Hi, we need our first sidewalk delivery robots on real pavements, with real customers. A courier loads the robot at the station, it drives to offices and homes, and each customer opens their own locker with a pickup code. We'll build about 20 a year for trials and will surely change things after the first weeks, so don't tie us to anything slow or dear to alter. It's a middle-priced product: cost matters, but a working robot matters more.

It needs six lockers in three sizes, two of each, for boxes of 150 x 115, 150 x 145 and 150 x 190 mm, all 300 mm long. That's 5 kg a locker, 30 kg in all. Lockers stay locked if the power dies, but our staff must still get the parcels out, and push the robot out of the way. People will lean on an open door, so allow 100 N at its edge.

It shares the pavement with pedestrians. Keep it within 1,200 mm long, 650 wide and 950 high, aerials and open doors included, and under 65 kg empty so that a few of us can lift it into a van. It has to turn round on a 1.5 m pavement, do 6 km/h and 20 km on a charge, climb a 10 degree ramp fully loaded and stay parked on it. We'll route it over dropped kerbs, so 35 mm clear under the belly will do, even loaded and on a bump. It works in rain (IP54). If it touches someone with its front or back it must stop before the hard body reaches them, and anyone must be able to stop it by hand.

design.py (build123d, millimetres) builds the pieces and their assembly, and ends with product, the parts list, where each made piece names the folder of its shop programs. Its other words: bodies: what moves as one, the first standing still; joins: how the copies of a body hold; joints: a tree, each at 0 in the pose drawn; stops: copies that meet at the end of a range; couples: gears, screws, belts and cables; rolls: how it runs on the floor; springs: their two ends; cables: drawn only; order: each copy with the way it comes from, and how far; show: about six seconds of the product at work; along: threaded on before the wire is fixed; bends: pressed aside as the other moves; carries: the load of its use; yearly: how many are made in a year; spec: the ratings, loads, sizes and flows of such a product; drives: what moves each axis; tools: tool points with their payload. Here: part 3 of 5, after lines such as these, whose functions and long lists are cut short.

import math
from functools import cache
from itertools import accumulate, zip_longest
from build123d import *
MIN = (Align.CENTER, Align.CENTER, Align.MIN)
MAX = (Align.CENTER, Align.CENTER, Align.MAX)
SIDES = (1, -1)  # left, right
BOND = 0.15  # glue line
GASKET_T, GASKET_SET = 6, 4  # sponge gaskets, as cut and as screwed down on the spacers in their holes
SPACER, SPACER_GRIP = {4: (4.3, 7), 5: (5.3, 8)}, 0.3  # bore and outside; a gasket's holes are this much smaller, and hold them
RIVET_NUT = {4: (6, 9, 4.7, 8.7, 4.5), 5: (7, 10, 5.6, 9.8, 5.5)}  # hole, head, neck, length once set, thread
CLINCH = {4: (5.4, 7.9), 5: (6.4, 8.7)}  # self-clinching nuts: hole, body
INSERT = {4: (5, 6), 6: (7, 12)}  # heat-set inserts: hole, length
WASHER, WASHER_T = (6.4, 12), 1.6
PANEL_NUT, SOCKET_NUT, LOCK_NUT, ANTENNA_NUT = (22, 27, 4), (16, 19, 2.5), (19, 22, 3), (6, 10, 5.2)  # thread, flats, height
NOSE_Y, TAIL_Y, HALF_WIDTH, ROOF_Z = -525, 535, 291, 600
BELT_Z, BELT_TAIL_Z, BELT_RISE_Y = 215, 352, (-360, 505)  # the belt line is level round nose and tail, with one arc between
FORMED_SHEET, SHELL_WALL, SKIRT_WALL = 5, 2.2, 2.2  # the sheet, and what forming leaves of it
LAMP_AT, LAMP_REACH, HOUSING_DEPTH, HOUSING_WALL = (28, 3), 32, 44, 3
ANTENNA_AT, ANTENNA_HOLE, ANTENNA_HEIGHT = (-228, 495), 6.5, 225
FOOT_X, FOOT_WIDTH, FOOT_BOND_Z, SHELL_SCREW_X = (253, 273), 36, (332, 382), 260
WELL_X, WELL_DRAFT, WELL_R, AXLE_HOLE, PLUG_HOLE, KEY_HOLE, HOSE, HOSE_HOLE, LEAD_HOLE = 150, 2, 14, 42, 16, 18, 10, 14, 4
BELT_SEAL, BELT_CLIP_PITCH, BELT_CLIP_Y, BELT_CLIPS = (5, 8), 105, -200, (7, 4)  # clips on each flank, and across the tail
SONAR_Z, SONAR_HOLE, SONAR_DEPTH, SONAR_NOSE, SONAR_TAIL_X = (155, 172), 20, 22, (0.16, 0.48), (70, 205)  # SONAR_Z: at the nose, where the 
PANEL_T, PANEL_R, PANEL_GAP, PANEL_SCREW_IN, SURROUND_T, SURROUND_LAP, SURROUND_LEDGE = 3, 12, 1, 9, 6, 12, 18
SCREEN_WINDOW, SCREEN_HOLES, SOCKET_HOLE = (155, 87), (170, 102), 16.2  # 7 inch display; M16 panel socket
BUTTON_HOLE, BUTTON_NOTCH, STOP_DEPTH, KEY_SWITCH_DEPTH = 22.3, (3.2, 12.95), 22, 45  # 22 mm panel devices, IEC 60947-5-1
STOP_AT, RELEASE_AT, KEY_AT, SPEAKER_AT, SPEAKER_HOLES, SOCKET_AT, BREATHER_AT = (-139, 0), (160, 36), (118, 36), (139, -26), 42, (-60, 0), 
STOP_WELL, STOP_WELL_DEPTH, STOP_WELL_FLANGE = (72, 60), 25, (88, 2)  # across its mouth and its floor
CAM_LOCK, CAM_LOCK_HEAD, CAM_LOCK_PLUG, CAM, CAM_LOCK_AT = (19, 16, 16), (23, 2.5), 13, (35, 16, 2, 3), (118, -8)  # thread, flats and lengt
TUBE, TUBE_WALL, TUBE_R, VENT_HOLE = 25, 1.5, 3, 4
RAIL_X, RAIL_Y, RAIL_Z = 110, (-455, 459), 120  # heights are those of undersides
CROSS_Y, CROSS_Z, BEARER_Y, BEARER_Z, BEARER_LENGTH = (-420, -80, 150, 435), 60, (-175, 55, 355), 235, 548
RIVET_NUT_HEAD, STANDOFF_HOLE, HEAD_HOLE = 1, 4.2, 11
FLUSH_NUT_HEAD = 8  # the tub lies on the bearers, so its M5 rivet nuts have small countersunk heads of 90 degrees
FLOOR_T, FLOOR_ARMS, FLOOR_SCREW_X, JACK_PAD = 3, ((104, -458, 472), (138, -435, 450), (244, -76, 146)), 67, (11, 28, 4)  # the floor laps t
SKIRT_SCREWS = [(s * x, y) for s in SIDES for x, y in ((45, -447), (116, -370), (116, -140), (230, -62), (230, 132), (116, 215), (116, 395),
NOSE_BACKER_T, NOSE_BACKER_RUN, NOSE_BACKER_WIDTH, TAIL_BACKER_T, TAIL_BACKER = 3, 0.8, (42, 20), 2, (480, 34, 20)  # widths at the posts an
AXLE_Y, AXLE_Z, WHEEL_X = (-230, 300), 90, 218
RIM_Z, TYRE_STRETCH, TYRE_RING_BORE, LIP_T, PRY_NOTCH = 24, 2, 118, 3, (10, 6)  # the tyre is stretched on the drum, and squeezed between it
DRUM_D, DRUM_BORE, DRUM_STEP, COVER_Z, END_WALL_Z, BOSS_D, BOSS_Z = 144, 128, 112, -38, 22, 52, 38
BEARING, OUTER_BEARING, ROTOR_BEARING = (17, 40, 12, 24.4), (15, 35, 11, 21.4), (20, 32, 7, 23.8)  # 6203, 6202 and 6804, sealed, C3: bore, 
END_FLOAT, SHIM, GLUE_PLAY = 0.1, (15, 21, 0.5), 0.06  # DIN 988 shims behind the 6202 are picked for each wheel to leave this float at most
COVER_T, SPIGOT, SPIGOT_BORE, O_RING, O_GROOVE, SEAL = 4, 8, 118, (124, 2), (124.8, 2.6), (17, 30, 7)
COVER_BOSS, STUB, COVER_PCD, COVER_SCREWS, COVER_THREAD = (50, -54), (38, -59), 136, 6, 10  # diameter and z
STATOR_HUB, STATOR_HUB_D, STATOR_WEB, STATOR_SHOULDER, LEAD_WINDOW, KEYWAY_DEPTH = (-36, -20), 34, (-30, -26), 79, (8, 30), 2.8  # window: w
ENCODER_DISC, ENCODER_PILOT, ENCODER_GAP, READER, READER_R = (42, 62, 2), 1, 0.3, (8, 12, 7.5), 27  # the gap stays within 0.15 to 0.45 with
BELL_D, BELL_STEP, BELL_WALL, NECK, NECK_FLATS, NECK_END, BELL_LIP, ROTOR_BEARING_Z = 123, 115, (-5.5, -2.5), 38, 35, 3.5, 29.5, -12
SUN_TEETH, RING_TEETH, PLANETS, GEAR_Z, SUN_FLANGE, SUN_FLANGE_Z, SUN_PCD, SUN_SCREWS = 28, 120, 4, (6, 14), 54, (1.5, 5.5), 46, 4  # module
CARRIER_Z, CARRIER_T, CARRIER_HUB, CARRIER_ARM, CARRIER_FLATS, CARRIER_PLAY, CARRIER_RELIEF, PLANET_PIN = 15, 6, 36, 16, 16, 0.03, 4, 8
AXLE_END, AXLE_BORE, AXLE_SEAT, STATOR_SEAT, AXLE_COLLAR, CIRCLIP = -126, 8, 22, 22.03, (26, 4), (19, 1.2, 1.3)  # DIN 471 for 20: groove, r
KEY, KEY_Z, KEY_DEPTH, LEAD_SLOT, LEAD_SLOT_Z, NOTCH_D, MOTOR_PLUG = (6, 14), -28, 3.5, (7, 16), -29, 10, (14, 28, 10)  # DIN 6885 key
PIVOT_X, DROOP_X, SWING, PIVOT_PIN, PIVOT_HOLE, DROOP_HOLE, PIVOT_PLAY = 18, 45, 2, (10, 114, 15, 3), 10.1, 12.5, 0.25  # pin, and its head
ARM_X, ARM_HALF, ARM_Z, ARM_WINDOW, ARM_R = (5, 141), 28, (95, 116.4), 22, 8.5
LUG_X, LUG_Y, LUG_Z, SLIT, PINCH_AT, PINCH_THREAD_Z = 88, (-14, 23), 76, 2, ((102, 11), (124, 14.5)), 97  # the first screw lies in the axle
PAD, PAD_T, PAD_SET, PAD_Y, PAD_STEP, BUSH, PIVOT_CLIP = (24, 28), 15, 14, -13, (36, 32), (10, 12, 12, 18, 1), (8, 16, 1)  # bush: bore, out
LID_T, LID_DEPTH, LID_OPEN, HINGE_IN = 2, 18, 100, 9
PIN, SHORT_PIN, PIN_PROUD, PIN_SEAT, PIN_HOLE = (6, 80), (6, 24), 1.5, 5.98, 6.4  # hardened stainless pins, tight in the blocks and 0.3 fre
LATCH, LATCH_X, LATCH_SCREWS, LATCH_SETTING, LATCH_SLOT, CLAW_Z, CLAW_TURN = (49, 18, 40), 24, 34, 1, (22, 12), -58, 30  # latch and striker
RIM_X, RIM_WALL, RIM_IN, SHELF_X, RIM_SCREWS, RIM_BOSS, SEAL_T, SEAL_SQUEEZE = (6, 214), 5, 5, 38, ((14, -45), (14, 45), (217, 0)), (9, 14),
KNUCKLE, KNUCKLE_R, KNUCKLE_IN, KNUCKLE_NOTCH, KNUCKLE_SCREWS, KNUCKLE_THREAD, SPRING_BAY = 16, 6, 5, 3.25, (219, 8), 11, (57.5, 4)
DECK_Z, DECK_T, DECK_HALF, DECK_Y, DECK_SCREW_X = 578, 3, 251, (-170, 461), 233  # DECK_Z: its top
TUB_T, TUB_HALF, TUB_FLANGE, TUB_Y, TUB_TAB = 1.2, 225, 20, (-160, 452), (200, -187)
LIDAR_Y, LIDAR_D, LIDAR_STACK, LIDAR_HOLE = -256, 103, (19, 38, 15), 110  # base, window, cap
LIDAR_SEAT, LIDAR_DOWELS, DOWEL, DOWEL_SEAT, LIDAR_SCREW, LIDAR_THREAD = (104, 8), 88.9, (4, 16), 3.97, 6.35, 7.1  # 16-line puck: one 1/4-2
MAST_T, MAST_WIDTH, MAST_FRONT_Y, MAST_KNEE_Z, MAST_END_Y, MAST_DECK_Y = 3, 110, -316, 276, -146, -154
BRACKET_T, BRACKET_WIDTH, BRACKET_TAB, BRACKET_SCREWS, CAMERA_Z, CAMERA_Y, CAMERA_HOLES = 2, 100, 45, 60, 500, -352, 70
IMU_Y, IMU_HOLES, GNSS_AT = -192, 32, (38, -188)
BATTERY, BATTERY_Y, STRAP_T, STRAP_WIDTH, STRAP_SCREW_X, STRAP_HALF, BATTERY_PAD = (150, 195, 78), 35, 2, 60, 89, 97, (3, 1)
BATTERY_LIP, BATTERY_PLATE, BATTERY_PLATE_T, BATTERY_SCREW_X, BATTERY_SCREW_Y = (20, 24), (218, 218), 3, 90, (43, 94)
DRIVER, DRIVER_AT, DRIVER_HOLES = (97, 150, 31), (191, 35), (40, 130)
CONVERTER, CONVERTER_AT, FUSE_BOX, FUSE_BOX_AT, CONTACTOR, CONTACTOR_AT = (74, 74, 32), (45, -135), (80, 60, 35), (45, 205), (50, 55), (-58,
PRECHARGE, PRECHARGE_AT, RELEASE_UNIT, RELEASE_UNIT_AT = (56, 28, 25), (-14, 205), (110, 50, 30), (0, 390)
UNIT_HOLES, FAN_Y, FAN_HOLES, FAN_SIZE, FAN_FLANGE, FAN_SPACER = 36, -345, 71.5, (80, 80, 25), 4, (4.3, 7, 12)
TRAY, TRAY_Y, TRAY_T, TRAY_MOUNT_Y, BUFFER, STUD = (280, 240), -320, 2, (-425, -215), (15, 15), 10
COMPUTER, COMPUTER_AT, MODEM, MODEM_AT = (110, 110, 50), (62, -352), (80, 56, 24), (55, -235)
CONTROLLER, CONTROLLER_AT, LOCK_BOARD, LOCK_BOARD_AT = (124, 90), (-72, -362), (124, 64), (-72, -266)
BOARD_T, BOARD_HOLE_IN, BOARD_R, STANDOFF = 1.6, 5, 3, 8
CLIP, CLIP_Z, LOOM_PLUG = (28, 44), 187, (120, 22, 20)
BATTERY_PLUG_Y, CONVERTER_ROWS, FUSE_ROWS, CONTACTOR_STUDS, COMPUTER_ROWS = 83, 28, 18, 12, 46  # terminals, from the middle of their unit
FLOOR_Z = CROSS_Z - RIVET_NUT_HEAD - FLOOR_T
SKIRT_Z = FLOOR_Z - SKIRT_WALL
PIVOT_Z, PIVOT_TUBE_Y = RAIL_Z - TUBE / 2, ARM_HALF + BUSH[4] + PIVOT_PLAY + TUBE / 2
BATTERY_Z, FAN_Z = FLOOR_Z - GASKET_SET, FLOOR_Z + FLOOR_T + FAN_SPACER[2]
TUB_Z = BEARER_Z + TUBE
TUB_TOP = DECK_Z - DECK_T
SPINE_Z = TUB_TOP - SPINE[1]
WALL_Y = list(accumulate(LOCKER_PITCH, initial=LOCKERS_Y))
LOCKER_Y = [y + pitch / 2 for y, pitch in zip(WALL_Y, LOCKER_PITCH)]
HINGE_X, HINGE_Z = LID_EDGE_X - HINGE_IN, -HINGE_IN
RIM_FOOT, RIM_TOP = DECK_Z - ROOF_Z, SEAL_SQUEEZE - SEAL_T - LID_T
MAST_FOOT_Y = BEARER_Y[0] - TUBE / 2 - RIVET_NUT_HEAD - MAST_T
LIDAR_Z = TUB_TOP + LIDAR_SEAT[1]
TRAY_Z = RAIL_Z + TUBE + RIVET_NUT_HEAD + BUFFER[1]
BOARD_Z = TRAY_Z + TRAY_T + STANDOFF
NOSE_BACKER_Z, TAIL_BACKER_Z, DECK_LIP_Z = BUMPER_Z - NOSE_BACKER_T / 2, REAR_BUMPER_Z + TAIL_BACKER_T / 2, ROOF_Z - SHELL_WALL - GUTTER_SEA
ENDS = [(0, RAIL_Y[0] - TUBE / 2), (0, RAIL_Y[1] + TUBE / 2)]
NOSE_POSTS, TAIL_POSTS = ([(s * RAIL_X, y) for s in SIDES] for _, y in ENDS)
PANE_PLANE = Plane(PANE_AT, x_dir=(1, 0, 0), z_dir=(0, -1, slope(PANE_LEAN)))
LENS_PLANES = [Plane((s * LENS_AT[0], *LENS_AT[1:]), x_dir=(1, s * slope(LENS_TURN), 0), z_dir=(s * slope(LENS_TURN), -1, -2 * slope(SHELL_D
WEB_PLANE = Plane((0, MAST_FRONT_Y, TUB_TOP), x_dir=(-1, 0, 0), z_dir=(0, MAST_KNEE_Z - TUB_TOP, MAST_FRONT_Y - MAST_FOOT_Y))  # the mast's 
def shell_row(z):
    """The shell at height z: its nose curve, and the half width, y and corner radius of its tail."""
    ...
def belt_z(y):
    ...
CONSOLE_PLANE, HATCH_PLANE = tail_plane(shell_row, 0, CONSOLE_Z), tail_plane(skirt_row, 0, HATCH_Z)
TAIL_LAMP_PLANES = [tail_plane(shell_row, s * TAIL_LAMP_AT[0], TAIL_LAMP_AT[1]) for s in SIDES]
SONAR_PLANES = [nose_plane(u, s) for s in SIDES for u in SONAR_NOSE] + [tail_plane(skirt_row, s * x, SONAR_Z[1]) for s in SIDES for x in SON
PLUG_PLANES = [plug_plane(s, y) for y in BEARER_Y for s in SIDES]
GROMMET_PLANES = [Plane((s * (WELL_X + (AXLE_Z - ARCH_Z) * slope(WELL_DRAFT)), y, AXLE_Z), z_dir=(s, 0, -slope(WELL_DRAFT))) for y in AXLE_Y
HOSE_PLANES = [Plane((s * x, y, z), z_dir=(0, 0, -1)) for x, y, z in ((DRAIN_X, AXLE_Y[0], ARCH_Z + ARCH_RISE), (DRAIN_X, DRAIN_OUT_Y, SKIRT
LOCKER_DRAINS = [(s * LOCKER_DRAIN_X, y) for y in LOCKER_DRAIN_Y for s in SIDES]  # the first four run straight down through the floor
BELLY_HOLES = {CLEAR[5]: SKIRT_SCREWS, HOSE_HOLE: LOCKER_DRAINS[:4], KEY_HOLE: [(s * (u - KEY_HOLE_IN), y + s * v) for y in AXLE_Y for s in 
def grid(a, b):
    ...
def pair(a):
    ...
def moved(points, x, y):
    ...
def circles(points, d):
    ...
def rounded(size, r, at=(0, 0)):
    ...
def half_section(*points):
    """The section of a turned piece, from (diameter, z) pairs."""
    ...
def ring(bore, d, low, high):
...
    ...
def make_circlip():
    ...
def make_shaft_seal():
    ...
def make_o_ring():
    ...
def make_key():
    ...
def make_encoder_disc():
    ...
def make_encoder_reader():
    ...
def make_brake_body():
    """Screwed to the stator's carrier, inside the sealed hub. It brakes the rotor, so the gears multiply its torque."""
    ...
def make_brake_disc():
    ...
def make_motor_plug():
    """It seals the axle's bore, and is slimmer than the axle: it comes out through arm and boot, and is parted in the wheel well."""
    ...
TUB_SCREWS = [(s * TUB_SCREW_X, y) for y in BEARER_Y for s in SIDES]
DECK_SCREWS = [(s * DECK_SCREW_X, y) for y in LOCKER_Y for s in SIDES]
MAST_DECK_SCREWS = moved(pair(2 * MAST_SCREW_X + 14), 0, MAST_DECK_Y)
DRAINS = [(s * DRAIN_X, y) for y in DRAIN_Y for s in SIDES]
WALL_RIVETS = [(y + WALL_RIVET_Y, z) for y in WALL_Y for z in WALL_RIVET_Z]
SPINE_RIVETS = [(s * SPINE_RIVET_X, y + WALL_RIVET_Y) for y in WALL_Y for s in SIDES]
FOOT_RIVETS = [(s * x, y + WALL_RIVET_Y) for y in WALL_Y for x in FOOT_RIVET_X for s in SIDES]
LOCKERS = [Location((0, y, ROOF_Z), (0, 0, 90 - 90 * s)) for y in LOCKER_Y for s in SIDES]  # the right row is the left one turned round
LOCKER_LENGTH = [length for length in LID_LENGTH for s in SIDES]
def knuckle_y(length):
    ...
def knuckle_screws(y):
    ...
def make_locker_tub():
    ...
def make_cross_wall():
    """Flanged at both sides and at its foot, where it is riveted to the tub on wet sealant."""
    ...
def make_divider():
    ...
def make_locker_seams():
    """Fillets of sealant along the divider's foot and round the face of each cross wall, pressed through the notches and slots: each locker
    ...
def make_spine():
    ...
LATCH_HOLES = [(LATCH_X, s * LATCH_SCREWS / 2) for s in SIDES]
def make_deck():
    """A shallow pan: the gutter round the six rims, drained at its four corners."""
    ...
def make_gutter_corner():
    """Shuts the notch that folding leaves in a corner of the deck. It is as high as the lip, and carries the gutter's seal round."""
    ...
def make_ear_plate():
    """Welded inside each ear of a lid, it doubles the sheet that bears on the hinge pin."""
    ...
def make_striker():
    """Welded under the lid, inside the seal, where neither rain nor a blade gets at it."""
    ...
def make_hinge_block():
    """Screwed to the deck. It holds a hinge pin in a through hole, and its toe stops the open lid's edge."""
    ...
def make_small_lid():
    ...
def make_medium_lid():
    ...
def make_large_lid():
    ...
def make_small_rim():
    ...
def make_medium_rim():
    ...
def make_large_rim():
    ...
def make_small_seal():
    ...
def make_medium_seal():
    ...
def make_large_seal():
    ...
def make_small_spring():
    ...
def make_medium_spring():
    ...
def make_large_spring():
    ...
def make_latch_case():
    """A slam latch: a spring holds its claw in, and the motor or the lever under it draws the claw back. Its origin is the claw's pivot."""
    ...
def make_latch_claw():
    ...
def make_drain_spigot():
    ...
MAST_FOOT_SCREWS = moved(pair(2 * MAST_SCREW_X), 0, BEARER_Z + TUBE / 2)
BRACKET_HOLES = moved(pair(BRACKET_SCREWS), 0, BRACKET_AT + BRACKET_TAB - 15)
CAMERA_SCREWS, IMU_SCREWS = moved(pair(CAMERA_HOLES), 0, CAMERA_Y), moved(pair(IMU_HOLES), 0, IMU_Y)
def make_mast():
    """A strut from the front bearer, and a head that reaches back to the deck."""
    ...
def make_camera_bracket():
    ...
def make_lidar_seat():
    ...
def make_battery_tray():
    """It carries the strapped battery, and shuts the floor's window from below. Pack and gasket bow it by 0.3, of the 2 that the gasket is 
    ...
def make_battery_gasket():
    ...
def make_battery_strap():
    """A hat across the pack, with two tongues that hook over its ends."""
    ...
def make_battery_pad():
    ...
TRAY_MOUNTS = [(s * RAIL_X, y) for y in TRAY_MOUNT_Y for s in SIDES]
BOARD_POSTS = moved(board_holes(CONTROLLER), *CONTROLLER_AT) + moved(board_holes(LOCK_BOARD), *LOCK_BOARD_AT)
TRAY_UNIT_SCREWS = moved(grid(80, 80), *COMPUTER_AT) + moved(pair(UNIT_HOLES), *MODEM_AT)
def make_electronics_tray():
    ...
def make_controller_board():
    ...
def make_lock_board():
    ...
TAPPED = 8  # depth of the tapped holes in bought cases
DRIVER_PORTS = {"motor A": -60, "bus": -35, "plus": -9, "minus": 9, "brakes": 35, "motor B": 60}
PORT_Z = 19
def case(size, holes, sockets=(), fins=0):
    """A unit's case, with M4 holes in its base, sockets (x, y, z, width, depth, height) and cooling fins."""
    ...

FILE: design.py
def make_battery():
    return case(BATTERY, [], [(x, BATTERY_PLUG_Y, BATTERY[2], w, 16, 16) for x, w in ((40, 32), (-20, 16))])


def make_motor_driver():
    return case(DRIVER, grid(*DRIVER_HOLES), [(-DRIVER[0] / 2, y, PORT_Z, 8, 16, 12) for y in DRIVER_PORTS.values()], 9)


def make_converter():
    return case(CONVERTER, pair(UNIT_HOLES), [(0, s * CONVERTER_ROWS, CONVERTER[2], 44, 12, 8) for s in SIDES], 7)


def make_fuse_box():
    return case(FUSE_BOX, pair(UNIT_HOLES), [(0, s * FUSE_ROWS, FUSE_BOX[2], 70, 14, 8) for s in SIDES] + [(x, 0, FUSE_BOX[2], 5, 18, 14) for x in (-24, -8, 8, 24)])


def make_contactor():
    with BuildPart() as contactor:
        Cylinder(CONTACTOR[0] / 2, CONTACTOR[1], align=MIN)
        with Locations(*[(s * CONTACTOR_STUDS, 0, CONTACTOR[1]) for s in SIDES]):
            Cylinder(7, 8, align=MIN)
        with Locations((0, -17, CONTACTOR[1])):
            Box(10, 6, 8)
        extrude(circles(pair(UNIT_HOLES), 4), TAPPED, mode=Mode.SUBTRACT)
    return contactor.part


def make_precharge_unit():
    return case(PRECHARGE, pair(UNIT_HOLES), [(0, 0, PRECHARGE[2], 44, 12, 8)])


def make_release_unit():
    return case(RELEASE_UNIT, pair(UNIT_HOLES), [(0, 0, RELEASE_UNIT[2], 96, 12, 8)])


def make_computer():
    return case(COMPUTER, grid(80, 80), [(0, s * COMPUTER_ROWS, COMPUTER[2], 96, 12, 8) for s in SIDES], 11)


def make_modem():
    return case(MODEM, pair(UNIT_HOLES), [(0, 0, MODEM[2], 60, 12, 8)])


def make_fan_frame():
    with BuildPart() as frame:
        for z in (0, FAN_SIZE[2] - FAN_FLANGE):
            extrude(Plane.XY.offset(z) * rounded(FAN_SIZE, 4), FAN_FLANGE)
        Cylinder(FAN_SIZE[0] / 2 - 0.5, FAN_SIZE[2], align=MIN)
        extrude(circles([(0, 0)], 76.4) + circles(grid(FAN_HOLES, FAN_HOLES), 4.3), FAN_SIZE[2], mode=Mode.SUBTRACT)
        Cylinder(16, 4, align=MIN)
        with PolarLocations(26, 4, 45):
            Box(26, 4, 3, align=MIN)
        Cylinder(1.5, 20, align=MIN)
    return frame.part


def make_fan_rotor():
    with BuildPart() as rotor:
        with PolarLocations(25, 7), Locations((0, 0, 14)):
            Box(23, 16, 1.2, rotation=(40, 0, 0))
        revolve(ring(3.1, 33, 4.5, 23))
    return rotor.part


def make_buffer():
    with BuildPart() as buffer:
        revolve(half_section((0, -STUD), (4, -STUD), (4, 0), (BUFFER[0], 0), BUFFER, (4, BUFFER[1]), (4, BUFFER[1] + STUD), (0, BUFFER[1] + STUD)))
    return buffer.part


def make_lidar_base():
    with BuildPart() as base:
        Cylinder(LIDAR_D / 2, LIDAR_STACK[0], align=MIN)
        Cylinder(4, LIDAR_STACK[0] + 20, align=MIN)  # spindle
        extrude(circles([(0, 0)], LIDAR_SCREW), LIDAR_THREAD, mode=Mode.SUBTRACT)
        extrude(circles(pair(LIDAR_DOWELS), DOWEL[0] + 0.1), 5.5, mode=Mode.SUBTRACT)
    return base.part


def make_lidar_window():
    return sleeve(LIDAR_D - 6, LIDAR_D - 1, LIDAR_STACK[1])


def make_lidar_cap():
    with BuildPart() as cap:
        Cylinder(LIDAR_D / 2, LIDAR_STACK[2], align=MIN)
        fillet(cap.edges().group_by(Axis.Z)[-1], 2)
    return cap.part


def make_lidar_head():
    with BuildPart() as head:
        revolve(ring(8.1, 86, 0.5, LIDAR_STACK[1] - 2))
        with Locations(*[Plane((x, -30, LIDAR_STACK[1] / 2), z_dir=(0, -1, 0)) for x in (-15, 15)]):
            Cylinder(12, 20, align=MIN, mode=Mode.SUBTRACT)  # sending and receiving lenses
    return head.part


def grommet(bore, hole, wall, lip=2.5):
    """Its outer lip lies on z = 0, the wall below."""
    with BuildPart() as part:
        revolve(half_section((bore, 1.2), (hole + 2 * lip - 1, 1.2), (hole + 2 * lip, 0), (hole, 0), (hole, -wall), (hole + 1.6, -wall), (hole - 1, -wall - 2), (bore, -wall - 2)))
    return part.part


def make_lidar_seal():
    return grommet(LIDAR_D - 2.5, LIDAR_HOLE, SHELL_WALL, 2)


def make_axle_grommet():
    """A boot; its fold, 1 thick, follows the swinging axle."""
    neck, edge = BEARING[0] + 2.5, AXLE_HOLE - 5
    with BuildPart() as boot:
        with BuildSketch(Plane.XZ):
            with Locations(((edge + neck) / 4, -2.5)):
                Circle((edge - neck) / 4 + 1)
                Circle((edge - neck) / 4 - 0.1, mode=Mode.SUBTRACT)
                Rectangle(edge, edge, align=(Align.CENTER, Align.MIN), mode=Mode.SUBTRACT)
        revolve()
        revolve(ring(neck - 3, neck, -3, 1.2))
        add(grommet(edge, AXLE_HOLE, SKIRT_WALL))
    return boot.part


def make_hose_grommet():
    return grommet(HOSE, HOSE_HOLE, SKIRT_WALL)


def make_floor_grommet():
    return grommet(HOSE, HOSE_HOLE, SKIRT_WALL + FLOOR_T)


def make_key_plug():
    return grommet(0, KEY_HOLE, SKIRT_WALL + FLOOR_T, 1.5)


def make_blanking_grommet():
    return grommet(0, PLUG_HOLE, SKIRT_WALL)


def make_sonar():
    with BuildPart() as sonar:
        revolve(half_section((0, 0.3), (SONAR_HOLE + 2, 0.3), (SONAR_HOLE + 2, 0), (SONAR_HOLE, 0), (SONAR_HOLE, -18), (10, -18), (10, -SONAR_DEPTH), (0, -SONAR_DEPTH)))
    return sonar.part


def make_camera():
    with BuildPart() as camera:
        with BuildSketch(Plane.XZ), Locations((0, 15)):
            SlotOverall(175, 30)
        extrude(amount=16, both=True)
        with Locations(*[Plane((x, -16, 15), z_dir=(0, -1, 0)) for x in (-60, 60)]):
            Cylinder(9, 3, align=MIN)
        extrude(circles(pair(CAMERA_HOLES), 4), TAPPED, mode=Mode.SUBTRACT)
    return camera.part


def make_inertial_unit():
    return case((46, 36, 16), pair(IMU_HOLES))


def make_satellite_receiver():
    return case((28, 28, 12), [])


def make_antenna():
    with BuildPart() as antenna:
        revolve(half_section((0, -12), (6, -12), (6, 0), (10, 0), (10, 4), (5, 10), (2.5, 16), (2.5, ANTENNA_HEIGHT - 5), (4, ANTENNA_HEIGHT - 4), (4, ANTENNA_HEIGHT), (0, ANTENNA_HEIGHT)))
    return antenna.part


def make_screen():
    with BuildPart() as screen:
        extrude(rounded([v + 12 for v in SCREEN_HOLES], 4), -16)
        extrude(rounded([v - 1 for v in SCREEN_WINDOW], 2), PANEL_T - 1)
        extrude(circles(grid(*SCREEN_HOLES), 3), -TAPPED, mode=Mode.SUBTRACT)
    return screen.part


def make_speaker():
    with BuildPart() as speaker:
        extrude(rounded((52, 52), 5), -6)
        revolve(half_section((0, -6), (46, -6), (28, -18), (36, -18), (36, -30), (0, -30)))
        revolve(half_section((0, 0), (0, -10), (14, -10), (44, 0)), mode=Mode.SUBTRACT)
        extrude(circles(grid(SPEAKER_HOLES, SPEAKER_HOLES), 3), -6, mode=Mode.SUBTRACT)
    return speaker.part


def panel_device(d, collar, rise, depth, bore=0):
    """A threaded body for a round panel hole; its collar stands on z = 0."""
    with BuildPart() as body:
        revolve(half_section((0, rise), (collar - 2, rise), (collar, rise - 1), (collar, 0), (d, 0), (d, -depth), (0, -depth)))
        if bore:
            with Locations((0, 0, rise)):
                Cylinder(bore / 2, rise + 1, align=MAX, mode=Mode.SUBTRACT)
    return body.part


def make_lamp():
    return panel_device(22, 34, 9, 20)


def make_head_lamp():
    """It screws in from behind: its base with the leads lies under z = 0, and its lens looks along z."""
    with BuildPart() as lamp:
        revolve(half_section((0, -9), (32, -9), (34, -8), (34, 0), (22, 0), (22, 12), (20, 12), (20, LAMP_REACH), (0, LAMP_REACH)))
        fillet(lamp.edges().group_by(Axis.Z)[-1], 9)
    return lamp.part


def make_breather():
    return panel_device(16, 21, 6, 10)


def make_stop_button():
    return panel_device(22, 29.5, 11, STOP_DEPTH, 18.2)


def make_stop_head():
    with BuildPart() as head:
        revolve(half_section((0, 4), (18, 4), (18, 20), (40, 20), (40, 39), (0, 39)))
        fillet(head.edges().group_by(Axis.Z)[-1], 9)
    return head.part


def make_key_switch():
    with BuildPart() as switch:
        add(panel_device(22, 30, 9, KEY_SWITCH_DEPTH, 19.1))
        with Locations((0, BUTTON_NOTCH[1] - 0.3, 0)):
            Box(BUTTON_NOTCH[0] - 0.2, 2, PANEL_T - 1, align=(Align.CENTER, Align.MAX, Align.MAX))  # lug
    return switch.part


def make_key_barrel():
    with BuildPart() as barrel:
        revolve(ring(0, 19, -1, 9))
        with Locations((0, 0, 9)):
            Box(2, 9, 6, align=MAX, mode=Mode.SUBTRACT)
    return barrel.part


def make_cam_lock():
    d, flats, length = CAM_LOCK
    with BuildPart() as lock:
        Cylinder(CAM_LOCK_HEAD[0] / 2, CAM_LOCK_HEAD[1], align=MIN)
        chamfer(lock.edges().group_by(Axis.Z)[-1], 1)
        extrude(flatted(d, flats), -length)
        Hole(CAM_LOCK_PLUG / 2 + 0.05)
    return lock.part


def make_cam_lock_plug():
    with BuildPart() as plug:
        revolve(ring(0, CAM_LOCK_PLUG, -CAM_LOCK[2] - 0.2, CAM_LOCK_HEAD[1]))
        with Locations((0, 0, CAM_LOCK_HEAD[1])):
            Box(2, 8, 6, align=MAX, mode=Mode.SUBTRACT)
    return plug.part


def make_lock_cam():
    """Cranked toward the hatch, it lies behind the surround. Its square hole and screw are not drawn"""
    (reach, width, t, crank), back = CAM, -CAM_LOCK[2] - 0.2 - CAM[2]
    with BuildPart() as cam:
        extrude(Plane.XZ * strip([(-width / 2, back), (10, back), (15, back + crank), (reach, back + crank)], t), width / 2, both=True)
        ends = cam.edges().filter_by(Axis.Z).group_by(Axis.X)
        fillet(ends[0] + ends[-1], 6)
    return cam.part


def make_charge_socket():
    return panel_device(16, 19, 5, 14, 12)


def make_cable_clip():
    with BuildPart() as clip:
        extrude(Plane.XZ * (rounded([v + 3 for v in CLIP], 4) - rounded(CLIP, 3)), 8, both=True)
    return clip.part


def make_loom_plug():
    return case(LOOM_PLUG, [])


# ---------------------------------------------------------------- standard parts

HEADS = {"ISO4762": {3: (5.5, 3, 2.5), 4: (7, 4, 3), 6: (10, 6, 5), LIDAR_SCREW: (9.5, 6.35, 4.8), 8: (13, 8, 6)}, "ISO7380": {3: (5.7, 1.65, 2), 4: (7.6, 2.2, 2.5), 5: (9.5, 2.75, 3)}, "ISO10642": {3: (6.72, 1.86, 2)}}  # diameter, height, key


@cache
def screw(standard, d, length):
    across_head, height, key = HEADS[standard][d]
    with BuildPart() as part:
        Cylinder(across_head / 2, height, align=MIN)
        fillet(part.edges().group_by(Axis.Z)[-1], height * (0.8 if standard == "ISO7380" else 0.1))
        Cylinder(d / 2, length, align=MAX)
        with BuildSketch(Plane.XY.offset(height)):
            RegularPolygon(key / 2, 6, major_radius=False)
        extrude(amount=-0.55 * height, mode=Mode.SUBTRACT)
    return part.part


def countersunk_screw(d, length):
    across_head, height, key = HEADS["ISO10642"][d]
    with BuildPart() as part:
        revolve(half_section((0, 0), (across_head, 0), (d, -height), (d, -length), (0, -length)))
        with BuildSketch():
            RegularPolygon(key / 2, 6, major_radius=False)
        extrude(amount=-0.55 * height, mode=Mode.SUBTRACT)
    return part.part


def make_tapping_screw():
    with BuildPart() as part:
        revolve(half_section((0, -13), (0.7, -13), (3.5, -10.2), (3.5, 0), (6.6, 0), (6.6, 1.7), (4.5, 2.9), (0, 2.9)))
    return part.part

def nut(d, flats, height):
    with BuildPart() as part:
        with BuildSketch():
            RegularPolygon(flats / 2, 6, major_radius=False)
            Circle(d / 2, mode=Mode.SUBTRACT)
        extrude(amount=height)
    return part.part


def make_lock_nut():
    with BuildPart() as part:
        add(nut(4, 7, 3.2))
        revolve(half_section((4, 3.2), (6.6, 3.2), (6.6, 4.5), (5.6, 5), (4, 5)))
    return part.part


def pin(d, length):
    with BuildPart() as part:
        Cylinder(d / 2, length, align=MIN)
        chamfer(part.edges().filter_by(GeomType.CIRCLE), d / 10)
    return part.part


def heat_set_insert(d):
    with BuildPart() as part:
        revolve(ring(d, INSERT[d][0], -INSERT[d][1], 0))
    return part.part


def blind_rivet_nut(d, flush=False):
    hole, head, neck, length, threaded = RIVET_NUT[d]  # as set, but without the collar that folds out behind the wall
    rim = [(neck, 0), (FLUSH_NUT_HEAD, 0), (hole, (hole - FLUSH_NUT_HEAD) / 2)] if flush else [(neck, RIVET_NUT_HEAD), (head, RIVET_NUT_HEAD), (head, 0), (hole, 0)]
    with BuildPart() as part:
        revolve(half_section(*rim, (hole, -length), (d, -length), (d, threaded - length), (neck, threaded - length)))
    return part.part


def self_clinching_nut(d):
    hole, body = CLINCH[d]
    with BuildPart() as part:
        revolve(half_section((d, 2), (body, 2), (body, 0), (hole, 0), (hole, -0.9), (d, -0.9)))
    return part.part


def make_rivet():
    with BuildPart() as part:
        revolve(half_section((0, 1.3), (4, 1.1), (6.7, 0.45), (6.7, 0), (3.2, 0), (3.2, -2 * TUB_T), (4.6, -2 * TUB_T), (4.6, -4), (3.2, -5.6), (0, -5.6)))
    return part.part


# ---------------------------------------------------------------- places

def from_above(points, z):
    return [Pos(x, y, z) for x, y in points]


def from_below(points, z):
    return [Location((x, y, z), (180, 0, 0)) for x, y in points]


def within(frames, places):
    return [frame * place for frame in frames for place in places]


def along(frames, z):
    return within(frames, [Pos(0, 0, z)])


def frames(planes):
    return [plane.location for plane in planes]


CORNERS = [(s, y) for y in AXLE_Y for s in SIDES]  # left front, right front, left rear, right rear
WHEELS = frames(Plane((s * WHEEL_X, y, AXLE_Z), x_dir=(0, s, 0), z_dir=(s, 0, 0)) for s, y in CORNERS)
INNER_BEARINGS, OUTER_BEARINGS = along(WHEELS, SHOULDER_Z - BEARING[2]), along(WHEELS, SEAT_FLOOR - OUTER_BEARING[2])
ROTOR_BEARINGS = within(WHEELS, [Pos(0, 0, ROTOR_BEARING_Z + k * ROTOR_BEARING[2]) for k in range(2)])
ARMS = [Location((0, y, 0), (0, 0, 90 - 90 * s)) for s, y in CORNERS]  # the right ones are the left ones turned round
PIVOT_PINS = [Location((s * x, y - PIVOT_TUBE_Y - TUBE / 2, PIVOT_Z), (90, 0, 0)) for s, y in CORNERS for x in (PIVOT_X, DROOP_X)]
UPRIGHTS = [(s * RAIL_X, y) for y in BEARER_Y for s in SIDES]
SHELL_SCREWS = [(s * SHELL_SCREW_X, y) for y in BEARER_Y for s in SIDES]
FLOOR_TOP, TRAY_TOP, RAIL_MIDDLE, BEARER_TOP = FLOOR_Z + FLOOR_T, TRAY_Z + TRAY_T, RAIL_Z + TUBE / 2, BEARER_Z + TUBE
CLIP_X = RAIL_X - TUBE / 2 - CLIP[0] / 2 - 1.5
LOOM_PLUG_AT = (0, ENDS[1][1], RAIL_Z + TUBE)
LATCHES = [Location((s * LATCH_X, y, ROOF_Z + CLAW_Z), (0, 0, 90)) for y in LOCKER_Y for s in SIDES]
KNUCKLES = [at * Pos(0, y, 0) for at, length in zip(LOCKERS, LOCKER_LENGTH) for y in knuckle_y(length)]
EAR_PLATES = [at * Pos(0, s * (length - 3 * LID_T) / 2, 0) for at, length in zip(LOCKERS, LOCKER_LENGTH) for s in SIDES]
HINGES = [at * Location((HINGE_X, length / 2, HINGE_Z), (90, 0, 0)) for at, length in zip(LOCKERS, LOCKER_LENGTH)]  # z runs along the hinge from the spring's end
SPRINGS = along(HINGES, KNUCKLE_IN + KNUCKLE + 2)
GUTTER_CORNERS = [Location((s * (DECK_HALF - DECK_T - BOND), DECK_Y[e > 0] - e * (DECK_T + BOND), DECK_Z + BOND), (0, 0, 90 * k)) for k, (s, e) in enumerate(((1, 1), (-1, 1), (-1, -1), (1, -1)))]
BELT_CLIPS_AT = [Location((s * shell_row(belt_z(y))[1], y, belt_z(y)), (0, 0, 90 - 90 * s)) for s in SIDES for y in (BELT_CLIP_Y + k * BELT_CLIP_PITCH for k in range(BELT_CLIPS[0]))]
BELT_CLIPS_AT += [Location(((k - (BELT_CLIPS[1] - 1) / 2) * BELT_CLIP_PITCH, shell_row(BELT_TAIL_Z)[2], BELT_TAIL_Z), (0, 0, 90)) for k in range(BELT_CLIPS[1])]
ROOF_BOWS = [Location((0, y, ROOF_Z - SHELL_WALL - BOND), turn) for y, turn in ((WALL_Y[0] - 1, (180, 0, 0)), (WALL_Y[-1] + 1, (0, 180, 0)))]
BACKER_SCREWS = from_above(NOSE_POSTS, NOSE_BACKER_Z + NOSE_BACKER_T) + from_above(TAIL_POSTS, TAIL_BACKER_Z + TAIL_BACKER_T)
CONSOLE_SEAT, HATCH_SEAT = CONSOLE_PLANE.offset(-SHELL_WALL - BOND - SURROUND_T).location, HATCH_PLANE.offset(-SKIRT_WALL - BOND).location
CONSOLE_BACK, HATCH_BACK = CONSOLE_SEAT * Pos(0, 0, -GASKET_SET - PANEL_T), HATCH_SEAT * Pos(0, 0, GASKET_SET)
WELL_PLACE, KEY_PLACE, RELEASE_PLACE = within([CONSOLE_BACK], from_above([STOP_AT, KEY_AT, RELEASE_AT], PANEL_T))
STOP_PLACE, CAM_LOCKS = WELL_PLACE * Pos(0, 0, -STOP_WELL_DEPTH), [HATCH_BACK * Location((*at, PANEL_T), (0, 0, 90 - 90 * s)) for at, s in zip(CAM_LOCKS_AT, SIDES)]
SOCKET_PLACE, BREATHER_PLACE = within([HATCH_BACK], from_above([SOCKET_AT, BREATHER_AT], PANEL_T))
HEAD_LAMPS = [plane.location * Pos(s * LAMP_AT[0], LAMP_AT[1], -HOUSING_DEPTH) for plane, s in zip(LENS_PLANES, SIDES)]
TAIL_LAMPS = frames(TAIL_LAMP_PLANES)
MAST_FOOT = across(MAST_FOOT_Y).location
LIDAR_WINDOW_Z = LIDAR_Z + LIDAR_STACK[0]

if __name__ == "__main__":
    rail, bumper_bar, cross_member, post, upright, bearer = make_rail(), make_bumper_bar(), make_cross_member(), make_post(), make_upright(), make_bearer()
    pivot_tube, clamp_pad, axle_clamp, pivot_bush, pivot_pin, pivot_clip = make_pivot_tube(), make_clamp_pad(), make_axle_clamp(), make_pivot_bush(), make_pivot_pin(), make_pivot_clip()
    axle, hub, hub_cover, wheel_cap, tyre, tyre_ring, key = make_axle(), make_hub(), make_hub_cover(), make_wheel_cap(), make_tyre(), make_tyre_ring(), make_key()
    stator, windings, rotor, rotor_bell, encoder_disc, encoder_reader = make_stator(), make_windings(), make_rotor(), make_rotor_bell(), make_encoder_disc(), make_encoder_reader()
    bearing, outer_bearing, rotor_bearing = bearing_rings(BEARING), bearing_rings(OUTER_BEARING), bearing_rings(ROTOR_BEARING)
    sun_gear, planet_carrier, ring_gear, circlip, shaft_seal, o_ring = make_sun_gear(), make_planet_carrier(), make_ring_gear(), make_circlip(), make_shaft_seal(), make_o_ring()
    brake_body, brake_disc, motor_plug = make_brake_body(), make_brake_disc(), make_motor_plug()
    stator_carrier, planet, sun_screw, shim = make_stator_carrier(), make_planet(), countersunk_screw(3, 10), sleeve(*SHIM)
    cross_wall, hinge_block, striker, latch_case, latch_claw, drain_spigot = make_cross_wall(), make_hinge_block(), make_striker(), make_latch_case(), make_latch_claw(), make_drain_spigot()
    small_spring, medium_spring, large_spring = make_small_spring(), make_medium_spring(), make_large_spring()
    small_lid, medium_lid, large_lid, ear_plate = make_small_lid(), make_medium_lid(), make_large_lid(), make_ear_plate()
    small_rim, medium_rim, large_rim = make_small_rim(), make_medium_rim(), make_large_rim()
    small_seal, medium_seal, large_seal = make_small_seal(), make_medium_seal(), make_large_seal()
    shell_foot, lamp, head_lamp, sonar = make_shell_foot(), make_lamp(), make_head_lamp(), make_sonar()
    axle_grommet, hose_grommet, blanking_grommet, key_plug = make_axle_grommet(), make_hose_grommet(), make_blanking_grommet(), make_key_plug()
    motor_driver, converter, buffer, cable_clip = make_motor_driver(), make_converter(), make_buffer(), make_cable_clip()
    gutter_corner, jack_pad, fan_spacer, socket_nut = make_gutter_corner(), make_jack_pad(), sleeve(*FAN_SPACER), nut(*SOCKET_NUT)
    rivet_nut, flush_rivet_nut, small_rivet_nut, clinch_nut, small_clinch_nut = blind_rivet_nut(5), blind_rivet_nut(5, flush=True), blind_rivet_nut(4), self_clinching_nut(5), self_clinching_nut(4)
    rivet, tapping_screw, insert, panel_insert, standoff = make_rivet(), make_tapping_screw(), heat_set_insert(6), heat_set_insert(4), sleeve(3, STANDOFF_HOLE, TRAY_T + STANDOFF)
    hinge_pin, short_pin, lidar_dowel, panel_nut, lock_nut = pin(*PIN), pin(*SHORT_PIN), pin(*DOWEL), nut(*PANEL_NUT), make_lock_nut()
    nose_post, tail_post, tube_insert, belt_clip, roof_bow, floor_grommet = make_nose_post(), make_tail_post(), make_tube_insert(), make_belt_clip(), make_roof_bow(), make_floor_grommet()
    cam_lock, cam_lock_plug, lock_cam, cam_lock_nut = make_cam_lock(), make_cam_lock_plug(), make_lock_cam(), nut(*LOCK_NUT)
    panel_spacer, battery_spacer, washer = sleeve(*SPACER[4], GASKET_SET), sleeve(*SPACER[5], GASKET_SET), sleeve(*WASHER, WASHER_T)
    assembly = Compound(children=[
        *[Location((s * RAIL_X, sum(RAIL_Y) / 2, RAIL_MIDDLE), (0, 0, 90)) * rail for s in SIDES],  # Rail
        *[at * bumper_bar for at in from_above(ENDS, RAIL_MIDDLE)],  # Bumper bar
        *[Pos(0, y, CROSS_Z + TUBE / 2) * cross_member for y in CROSS_Y],  # Cross member
        *[Location((s * RAIL_X, y, (CROSS_Z + TUBE + RAIL_Z) / 2), (0, 90, 0)) * post for y in CROSS_Y for s in SIDES],  # Post
        *[Location((x, y, (RAIL_Z + TUBE + BEARER_Z) / 2), (0, 90, 0)) * upright for x, y in UPRIGHTS],  # Upright
        *[Pos(0, y, BEARER_Z + TUBE / 2) * bearer for y in BEARER_Y],  # Bearer
        *[Pos(0, y + s * PIVOT_TUBE_Y, PIVOT_Z) * pivot_tube for y in AXLE_Y for s in SIDES],  # Pivot tube
        *[Location((*at, RAIL_Z + TUBE + TUBES["Nose post"][0] / 2), (0, 90, 0)) * nose_post for at in NOSE_POSTS],  # Nose post
        *[Location((*at, RAIL_Z + TUBE + TUBES["Tail post"][0] / 2), (0, 90, 0)) * tail_post for at in TAIL_POSTS],  # Tail post
        *[at * tube_insert for at in from_above(NOSE_POSTS, NOSE_BACKER_Z) + from_above(TAIL_POSTS, TAIL_BACKER_Z)],  # Tube insert
        Pos(0, 0, NOSE_BACKER_Z) * make_nose_backer(),  # Nose backer-1
        Location() * make_tail_backer(),  # Tail backer-1
        *[at * washer for at in BACKER_SCREWS],  # Backer washer
        *[at * screw("ISO4762", 6, 16) for at in along(BACKER_SCREWS, WASHER_T)],  # Backer screw
        *[at * rivet_nut for at in from_below(FLOOR_SCREWS, CROSS_Z) + within([MAST_FOOT], from_above(MAST_FOOT_SCREWS, -MAST_T - RIVET_NUT_HEAD))],  # Rivet nut
        *[at * flush_rivet_nut for at in from_above(TUB_SCREWS, BEARER_TOP)],  # Flush rivet nut
        *[at * small_rivet_nut for at in from_above(TRAY_MOUNTS, RAIL_Z + TUBE)],  # Small rivet nut
        *[at * Pos(RAIL_X, PAD_Y, RAIL_Z - PAD_SET) * clamp_pad for at in ARMS],  # Clamp pad
        *[at * axle_clamp for at in ARMS],  # Axle clamp
        *[Location((s * PIVOT_X, y + k * ARM_HALF, PIVOT_Z), (-90 * k, 0, 0)) * pivot_bush for s, y in CORNERS for k in SIDES],  # Pivot bush
        *[at * pivot_pin for at in PIVOT_PINS],  # Pivot pin
        *[at * pivot_clip for at in along(PIVOT_PINS, -PIVOT_GRIP - PIVOT_CLIP[2])],  # Pivot clip
        *[at * screw("ISO4762", 8, 35) for at in within(ARMS, from_below(PINCH_AT, LUG_Z))],  # Clamp bolt
        *[Pos(math.copysign(CLIP_X, x), y, CLIP_Z) * cable_clip for x, y in UPRIGHTS],  # Cable clip
        Pos(LOOM_PLUG_AT) * make_loom_plug(),  # Loom plug-1
        Pos(0, 0, FLOOR_Z) * make_floor(),  # Floor-1
        *[at * clinch_nut for at in from_above(SKIRT_SCREWS + BATTERY_SCREWS, FLOOR_TOP) + from_above(STRAP_SCREWS, BATTERY_Z + STRAP_T)],  # Clinch nut
        *[at * screw("ISO7380", 5, 16) for at in from_below(FLOOR_SCREWS, FLOOR_Z)],  # Floor screw
        *[at * jack_pad for at in from_below(FLOOR_SCREWS[:2] + FLOOR_SCREWS[-2:], FLOOR_Z)],  # Jack pad
        Pos(0, BATTERY_Y, BATTERY_Z - BATTERY_PLATE_T) * make_battery_tray(),  # Battery tray-1
        Pos(0, BATTERY_Y, BATTERY_Z) * make_battery_gasket(),  # Battery gasket-1
        *[at * battery_spacer for at in from_above(BATTERY_SCREWS, BATTERY_Z)],  # Battery spacer
        Pos(0, BATTERY_Y, BATTERY_Z) * make_battery(),  # Battery-1
        Pos(0, BATTERY_Y, BATTERY_Z + BATTERY[2]) * make_battery_pad(),  # Battery pad-1
        Pos(0, BATTERY_Y, BATTERY_Z) * make_battery_strap(),  # Battery strap-1
        *[at * screw("ISO7380", 5, 8) for at in from_below(STRAP_SCREWS, BATTERY_Z - BATTERY_PLATE_T)],  # Strap screw
        *[at * screw("ISO7380", 5, 16) for at in from_below(BATTERY_SCREWS, BATTERY_Z - BATTERY_PLATE_T)],  # Battery screw
        *[Location((*at, FLOOR_TOP), (0, 0, 90 - 90 * s)) * motor_driver for at, s in zip(DRIVERS_AT, SIDES)],  # Motor driver
        *[at * converter for at in from_above(CONVERTERS_AT, FLOOR_TOP)],  # Converter
        Pos(*FUSE_BOX_AT, FLOOR_TOP) * make_fuse_box(),  # Fuse box-1
        Pos(*CONTACTOR_AT, FLOOR_TOP) * make_contactor(),  # Contactor-1
        Location((*PRECHARGE_AT, FLOOR_TOP), (0, 0, 90)) * make_precharge_unit(),  # Precharge unit-1
        Pos(*RELEASE_UNIT_AT, FLOOR_TOP) * make_release_unit(),  # Brake release unit-1
        *[at * fan_spacer for at in from_above(FAN_SCREWS, FLOOR_TOP)],  # Fan spacer
        Pos(0, FAN_Y, FAN_Z) * make_fan_frame(),  # Fan frame-1
        Pos(0, FAN_Y, FAN_Z) * make_fan_rotor(),  # Fan rotor-1
        *[at * screw("ISO7380", 4, 25) for at in from_below(FAN_SCREWS, FLOOR_Z)],  # Fan screw
        *[at * lock_nut for at in from_above(FAN_SCREWS, FAN_Z + FAN_FLANGE)],  # Fan nut
        *[at * screw("ISO7380", 4, 10) for at in from_below(UNIT_SCREWS, FLOOR_Z)],  # Unit screw
        *[at * buffer for at in from_above(TRAY_MOUNTS, TRAY_Z - BUFFER[1])],  # Rubber buffer
        Pos(0, 0, TRAY_Z) * make_electronics_tray(),  # Electronics tray-1
        *[at * standoff for at in from_above(BOARD_POSTS, TRAY_Z)],  # Standoff
        Pos(*CONTROLLER_AT, BOARD_Z) * make_controller_board(),  # Controller board-1
        Pos(*LOCK_BOARD_AT, BOARD_Z) * make_lock_board(),  # Lock board-1
        *[at * screw("ISO7380", 3, 8) for at in from_above(BOARD_POSTS, BOARD_Z + BOARD_T)],  # Board screw
        Pos(*COMPUTER_AT, TRAY_TOP) * make_computer(),  # Computer-1
        Pos(*MODEM_AT, TRAY_TOP) * make_modem(),  # Modem-1
        *[at * screw("ISO7380", 4, 8) for at in from_below(TRAY_UNIT_SCREWS, TRAY_Z)],  # Computer screw
        *[at * lock_nut for at in from_above(TRAY_MOUNTS, TRAY_TOP)],  # Tray nut
        Location() * make_skirt(),  # Skirt-1
        *[at * screw("ISO7380", 5, 8) for at in from_below(SKIRT_SCREWS, SKIRT_Z)],  # Skirt screw
        *[at * axle_grommet for at in frames(GROMMET_PLANES)],  # Axle grommet
        *[at * hose_grommet for at in frames(HOSE_PLANES)],  # Hose grommet
        *[at * floor_grommet for at in from_below(BELLY_HOLES[HOSE_HOLE], SKIRT_Z)],  # Floor grommet
        *[at * key_plug for at in from_below(BELLY_HOLES[KEY_HOLE], SKIRT_Z)],  # Key plug
        Location() * make_bumper(),  # Bumper strip-1
        Location() * make_rear_bumper(),  # Rear bumper strip-1
        Location() * make_belt_seal(),  # Belt seal-1
        *[at * blanking_grommet for at in frames(PLUG_PLANES)],  # Blanking grommet
        *[at * sonar for at in frames(SONAR_PLANES)],  # Ultrasonic sensor
        HATCH_SEAT * Pos(0, 0, -SURROUND_T) * make_hatch_surround(),  # Hatch surround-1
        *[at * panel_insert for at in within([HATCH_SEAT], from_above(HATCH_SCREWS, 0))],  # Hatch insert
        HATCH_BACK * Pos(0, 0, -GASKET_T) * make_hatch_gasket(),  # Hatch gasket-1
        *[at * panel_spacer for at in within([HATCH_SEAT], from_above(HATCH_SCREWS, 0))],  # Hatch spacer
        HATCH_BACK * make_service_hatch(),  # Service hatch-1
        *[at * screw("ISO7380", 4, 12) for at in within([HATCH_BACK], from_above(HATCH_SCREWS, PANEL_T))],  # Hatch screw
        *[at * cam_lock for at in CAM_LOCKS],  # Cam lock
        *[at * cam_lock_plug for at in CAM_LOCKS],  # Cam lock plug
        *[at * lock_cam for at in CAM_LOCKS],  # Lock cam
        *[at * cam_lock_nut for at in along(CAM_LOCKS, -PANEL_T - LOCK_NUT[2])],  # Cam lock nut
        SOCKET_PLACE * make_charge_socket(),  # Charge socket-1
        BREATHER_PLACE * make_breather(),  # Breather-1
        *[at * socket_nut for at in along([SOCKET_PLACE, BREATHER_PLACE], -PANEL_T - SOCKET_NUT[2])],  # Socket nut
        *[at * axle for at in WHEELS],  # Axle
        *[at * motor_plug for at in along(WHEELS, AXLE_END)],  # Motor plug
        *[at * Location((0, KEY_DEPTH - AXLE_SEAT / 2, KEY_Z), (90, 0, 90)) * key for at in WHEELS],  # Stator key
        *[at * stator_carrier for at in WHEELS],  # Stator carrier
        *[at * stator for at in WHEELS],  # Stator
        *[at * windings for at in WHEELS],  # Stator windings
        *[at * Pos(-READER_R, 0, READER_Z) * encoder_reader for at in WHEELS],  # Encoder reader
        *[at * brake_body for at in WHEELS],  # Brake body
        *[at * brake_disc for at in WHEELS],  # Brake disc
        *[at * screw("ISO7380", 3, 8) for at in within(WHEELS, from_below(BRAKE_HOLES, STATOR_WEB[0]))],  # Brake screw
        *[at * rotor_bell for at in WHEELS],  # Rotor bell
        *[at * rotor for at in WHEELS],  # Rotor
        *[at * rotor_bearing[0] for at in ROTOR_BEARINGS],  # Rotor bearing inner ring
        *[at * rotor_bearing[1] for at in ROTOR_BEARINGS],  # Rotor bearing outer ring
        *[at * circlip for at in along(WHEELS, CIRCLIP_Z)],  # Circlip
        *[at * sun_gear for at in WHEELS],  # Sun gear
        *[at * sun_screw for at in within(WHEELS, from_above(SUN_HOLES, SUN_FLANGE_Z[1]))],  # Sun screw
        *[at * planet_carrier for at in along(WHEELS, CARRIER_Z)],  # Planet carrier
        *[at * planet for at in within(WHEELS, from_above(PLANETS_AT, 0))],  # Planet
        *[at * shim for at in along(WHEELS, SHIM_Z)],  # Shim
        *[at * ring_gear for at in WHEELS],  # Ring gear
        *[at * hub for at in WHEELS],  # Hub
        *[at * outer_bearing[0] for at in OUTER_BEARINGS],  # Hub bearing inner ring
        *[at * outer_bearing[1] for at in OUTER_BEARINGS],  # Hub bearing outer ring
        *[at * hub_cover for at in WHEELS],  # Hub cover
        *[at * bearing[0] for at in INNER_BEARINGS],  # Bearing inner ring
        *[at * bearing[1] for at in INNER_BEARINGS],  # Bearing outer ring
        *[at * encoder_disc for at in along(WHEELS, SHOULDER_Z)],  # Encoder disc
        *[at * shaft_seal for at in along(WHEELS, STUB[1])],  # Shaft seal
        *[at * o_ring for at in along(WHEELS, O_RING_Z)],  # O-ring
        *[at * screw("ISO4762", 4, 12) for at in within(WHEELS, from_below(COVER_HOLES, COVER_Z - COVER_T))],  # Cover screw
        *[at * tyre for at in WHEELS],  # Tyre

        *[at * tyre_ring for at in along(WHEELS, RIM_Z)],  # Tyre ring
        *[at * screw("ISO7380", 4, 10) for at in within(WHEELS, from_above(COVER_HOLES, RIM_Z + LIP_T))],  # Tyre screw
        *[at * wheel_cap for at in WHEELS],  # Wheel cap
        Location() * make_locker_tub(),  # Locker tub-1
        *[Pos(0, y, 0) * cross_wall for y in WALL_Y],  # Cross wall
        Location() * make_divider(),  # Divider-1
        Location() * make_spine(),  # Spine-1
        *[at * rivet for at in [Location((s * TUB_HALF, y, z), (0, 90 * s, 0)) for s in SIDES for y, z in WALL_RIVETS] + from_above(SPINE_RIVETS, SPINE_Z + TUB_T) + from_below(FOOT_RIVETS, TUB_Z)],  # Blind rivet
        Location() * make_locker_seams(),  # Locker seams-1
        *[at * screw("ISO7380", 5, 16) for at in from_above(TUB_SCREWS, TUB_Z + TUB_T)],  # Tub screw
        Location() * make_deck(),  # Deck-1
        *[at * small_clinch_nut for at in from_above(DECK_SCREWS + MAST_DECK_SCREWS, DECK_Z)],  # Deck nut
        *[at * gutter_corner for at in GUTTER_CORNERS],  # Gutter corner
        *[at * screw("ISO7380", 4, 6) for at in from_below(DECK_SCREWS, TUB_TOP - TUB_T)],  # Deck screw
        *[at * drain_spigot for at in from_above(DRAINS, DECK_Z) + from_above(LOCKER_DRAINS, TUB_Z + TUB_T)],  # Drain spigot
        *[at * latch_case for at in LATCHES],  # Latch case
        *[at * latch_claw for at in LATCHES],  # Latch claw
        *[at * screw("ISO7380", 4, 10) for at in within(LOCKERS, from_above(LATCH_HOLES, RIM_FOOT))],  # Latch screw
        *[at * small_rim for at in LOCKERS[:2]],  # Small rim
        *[at * medium_rim for at in LOCKERS[2:4]],  # Medium rim
        *[at * large_rim for at in LOCKERS[4:]],  # Large rim
        *[at * tapping_screw for at in within(LOCKERS, from_below(RIM_SCREWS, TUB_TOP - ROOF_Z))],  # Rim screw
        *[at * hinge_block for at in KNUCKLES],  # Hinge block
        *[at * screw("ISO7380", 4, 12) for at in within(KNUCKLES, from_below(knuckle_screws(0), TUB_TOP - ROOF_Z))],  # Hinge screw
        *[at * small_seal for at in along(LOCKERS[:2], RIM_TOP)],  # Small seal
        *[at * medium_seal for at in along(LOCKERS[2:4], RIM_TOP)],  # Medium seal
        *[at * large_seal for at in along(LOCKERS[4:], RIM_TOP)],  # Large seal
        *[at * small_lid for at in LOCKERS[:2]],  # Small lid
        *[at * medium_lid for at in LOCKERS[2:4]],  # Medium lid
        *[at * large_lid for at in LOCKERS[4:]],  # Large lid
        *[at * striker for at in LOCKERS],  # Striker
        *[at * ear_plate for at in EAR_PLATES],  # Ear plate
        *[at * small_spring for at in SPRINGS[:2]],  # Small spring
        *[at * medium_spring for at in SPRINGS[2:4]],  # Medium spring
        *[at * large_spring for at in SPRINGS[4:]],  # Large spring
        *[at * hinge_pin for at in along(HINGES, -PIN_PROUD)],  # Hinge pin
        *[at * Pos(0, 0, length + PIN_PROUD - SHORT_PIN[1]) * short_pin for at, length in zip(HINGES, LOCKER_LENGTH)],  # Short hinge pin
        Location() * make_mast(),  # Mast-1
        *[at * small_clinch_nut for at in within([WEB_PLANE.location], from_below(BRACKET_HOLES, -MAST_T))],  # Mast nut
        *[at * screw("ISO7380", 5, 16) for at in within([MAST_FOOT], from_above(MAST_FOOT_SCREWS, 0))],  # Mast foot screw
        *[at * screw("ISO7380", 4, 8) for at in from_below(MAST_DECK_SCREWS, TUB_TOP - MAST_T)],  # Mast head screw
        Pos(0, LIDAR_Y, TUB_TOP) * make_lidar_seat(),  # Lidar seat-1
        *[at * lidar_dowel for at in from_above(moved(pair(LIDAR_DOWELS), 0, LIDAR_Y), TUB_TOP - MAST_T)],  # Lidar dowel
        Pos(0, LIDAR_Y, LIDAR_Z) * make_lidar_base(),  # Lidar base-1
        Pos(0, LIDAR_Y, LIDAR_WINDOW_Z) * make_lidar_head(),  # Lidar head-1
        Pos(0, LIDAR_Y, LIDAR_WINDOW_Z) * make_lidar_window(),  # Lidar window-1
        Pos(0, LIDAR_Y, LIDAR_WINDOW_Z + LIDAR_STACK[1]) * make_lidar_cap(),  # Lidar cap-1
        Pos(0, LIDAR_Y, TUB_TOP - MAST_T - WASHER_T) * washer,  # Lidar washer-1
        Location((0, LIDAR_Y, TUB_TOP - MAST_T - WASHER_T), (180, 0, 0)) * screw("ISO4762", LIDAR_SCREW, 19),  # Lidar screw-1
        Location() * make_camera_bracket(),  # Camera bracket-1
        *[at * screw("ISO7380", 4, 8) for at in within([WEB_PLANE.location], from_above(BRACKET_HOLES, BRACKET_T))],  # Bracket screw
        Pos(0, CAMERA_Y, CAMERA_Z) * make_camera(),  # Stereo camera-1
        *[at * screw("ISO7380", 4, 8) for at in from_below(CAMERA_SCREWS, CAMERA_Z - BRACKET_T)],  # Camera screw
        Location((0, IMU_Y, TUB_TOP - MAST_T), (180, 0, 0)) * make_inertial_unit(),  # Inertial unit-1
        *[at * screw("ISO7380", 4, 10) for at in from_above(IMU_SCREWS, TUB_TOP)],  # Inertial unit screw
        Pos(*GNSS_AT, TUB_TOP) * make_satellite_receiver(),  # Satellite receiver-1
        Location() * make_shell(),  # Shell-1
        PANE_PLANE.location * make_pane(),  # Pane-1
        LENS_PLANES[0].location * make_left_lens(),  # Left lens-1
        LENS_PLANES[1].location * make_right_lens(),  # Right lens-1
        Location() * make_pane_bead(),  # Pane bead-1
        Location() * make_left_lens_bead(),  # Left lens bead-1
        Location() * make_right_lens_bead(),  # Right lens bead-1
        LENS_PLANES[0].location * make_left_lamp_housing(),  # Left lamp housing-1
        LENS_PLANES[1].location * make_right_lamp_housing(),  # Right lamp housing-1
        *[at * head_lamp for at in HEAD_LAMPS],  # Head lamp
        *[at * lamp for at in TAIL_LAMPS],  # Tail lamp
        *[at * panel_nut for at in along(HEAD_LAMPS, HOUSING_WALL) + along(TAIL_LAMPS, -SHELL_WALL - PANEL_NUT[2]) + along([STOP_PLACE, KEY_PLACE, RELEASE_PLACE], -PANEL_T - PANEL_NUT[2])],  # Panel nut
        *[Location((0, y, 0), (0, 0, 90 - 90 * s)) * shell_foot for y in BEARER_Y for s in SIDES],  # Shell foot
        *[at * belt_clip for at in BELT_CLIPS_AT],  # Belt clip
        *[at * roof_bow for at in ROOF_BOWS],  # Roof bow
        Pos(0, 0, ROOF_Z - SHELL_WALL) * make_gutter_seal(),  # Gutter seal-1
        *[at * insert for at in from_below(SHELL_SCREWS, BEARER_TOP)],  # Insert
        *[at * screw("ISO4762", 6, 12) for at in from_below(SHELL_SCREWS, BEARER_TOP - TUBE_WALL)],  # Shell screw
        Pos(0, LIDAR_Y, ROOF_Z) * make_lidar_seal(),  # Lidar seal-1
        Pos(*ANTENNA_AT, ROOF_Z) * make_antenna(),  # Antenna-1
        Pos(*ANTENNA_AT, ROOF_Z - SHELL_WALL - ANTENNA_NUT[2]) * nut(*ANTENNA_NUT),  # Antenna nut-1
        CONSOLE_SEAT * make_console_surround(),  # Console surround-1
        *[at * panel_insert for at in within([CONSOLE_SEAT], from_below(CONSOLE_SCREWS, 0))],  # Console insert
        CONSOLE_BACK * Pos(0, 0, PANEL_T) * make_console_gasket(),  # Console gasket-1
        *[at * panel_spacer for at in within([CONSOLE_BACK], from_above(CONSOLE_SCREWS, PANEL_T))],  # Console spacer
        CONSOLE_BACK * make_console(),  # Console-1
        *[at * screw("ISO7380", 4, 12) for at in within([CONSOLE_BACK], from_below(CONSOLE_SCREWS, 0))],  # Console screw
        WELL_PLACE * make_stop_well(),  # Stop well-1
        CONSOLE_BACK * make_screen(),  # Touch screen-1
        CONSOLE_BACK * Pos(SPEAKER_AT) * make_speaker(),  # Speaker-1
        *[at * screw("ISO7380", 3, 8) for at in within([CONSOLE_BACK], from_above(grid(*SCREEN_HOLES) + moved(grid(SPEAKER_HOLES, SPEAKER_HOLES), *SPEAKER_AT), PANEL_T))],  # Screen screw
        STOP_PLACE * make_stop_button(),  # Stop button-1
        STOP_PLACE * make_stop_head(),  # Stop button head-1
        KEY_PLACE * make_key_switch(),  # Key switch-1
        KEY_PLACE * make_key_barrel(),  # Key barrel-1
        RELEASE_PLACE * make_key_switch(),  # Release switch-1
        RELEASE_PLACE * make_key_barrel(),  # Release barrel-1
    ])
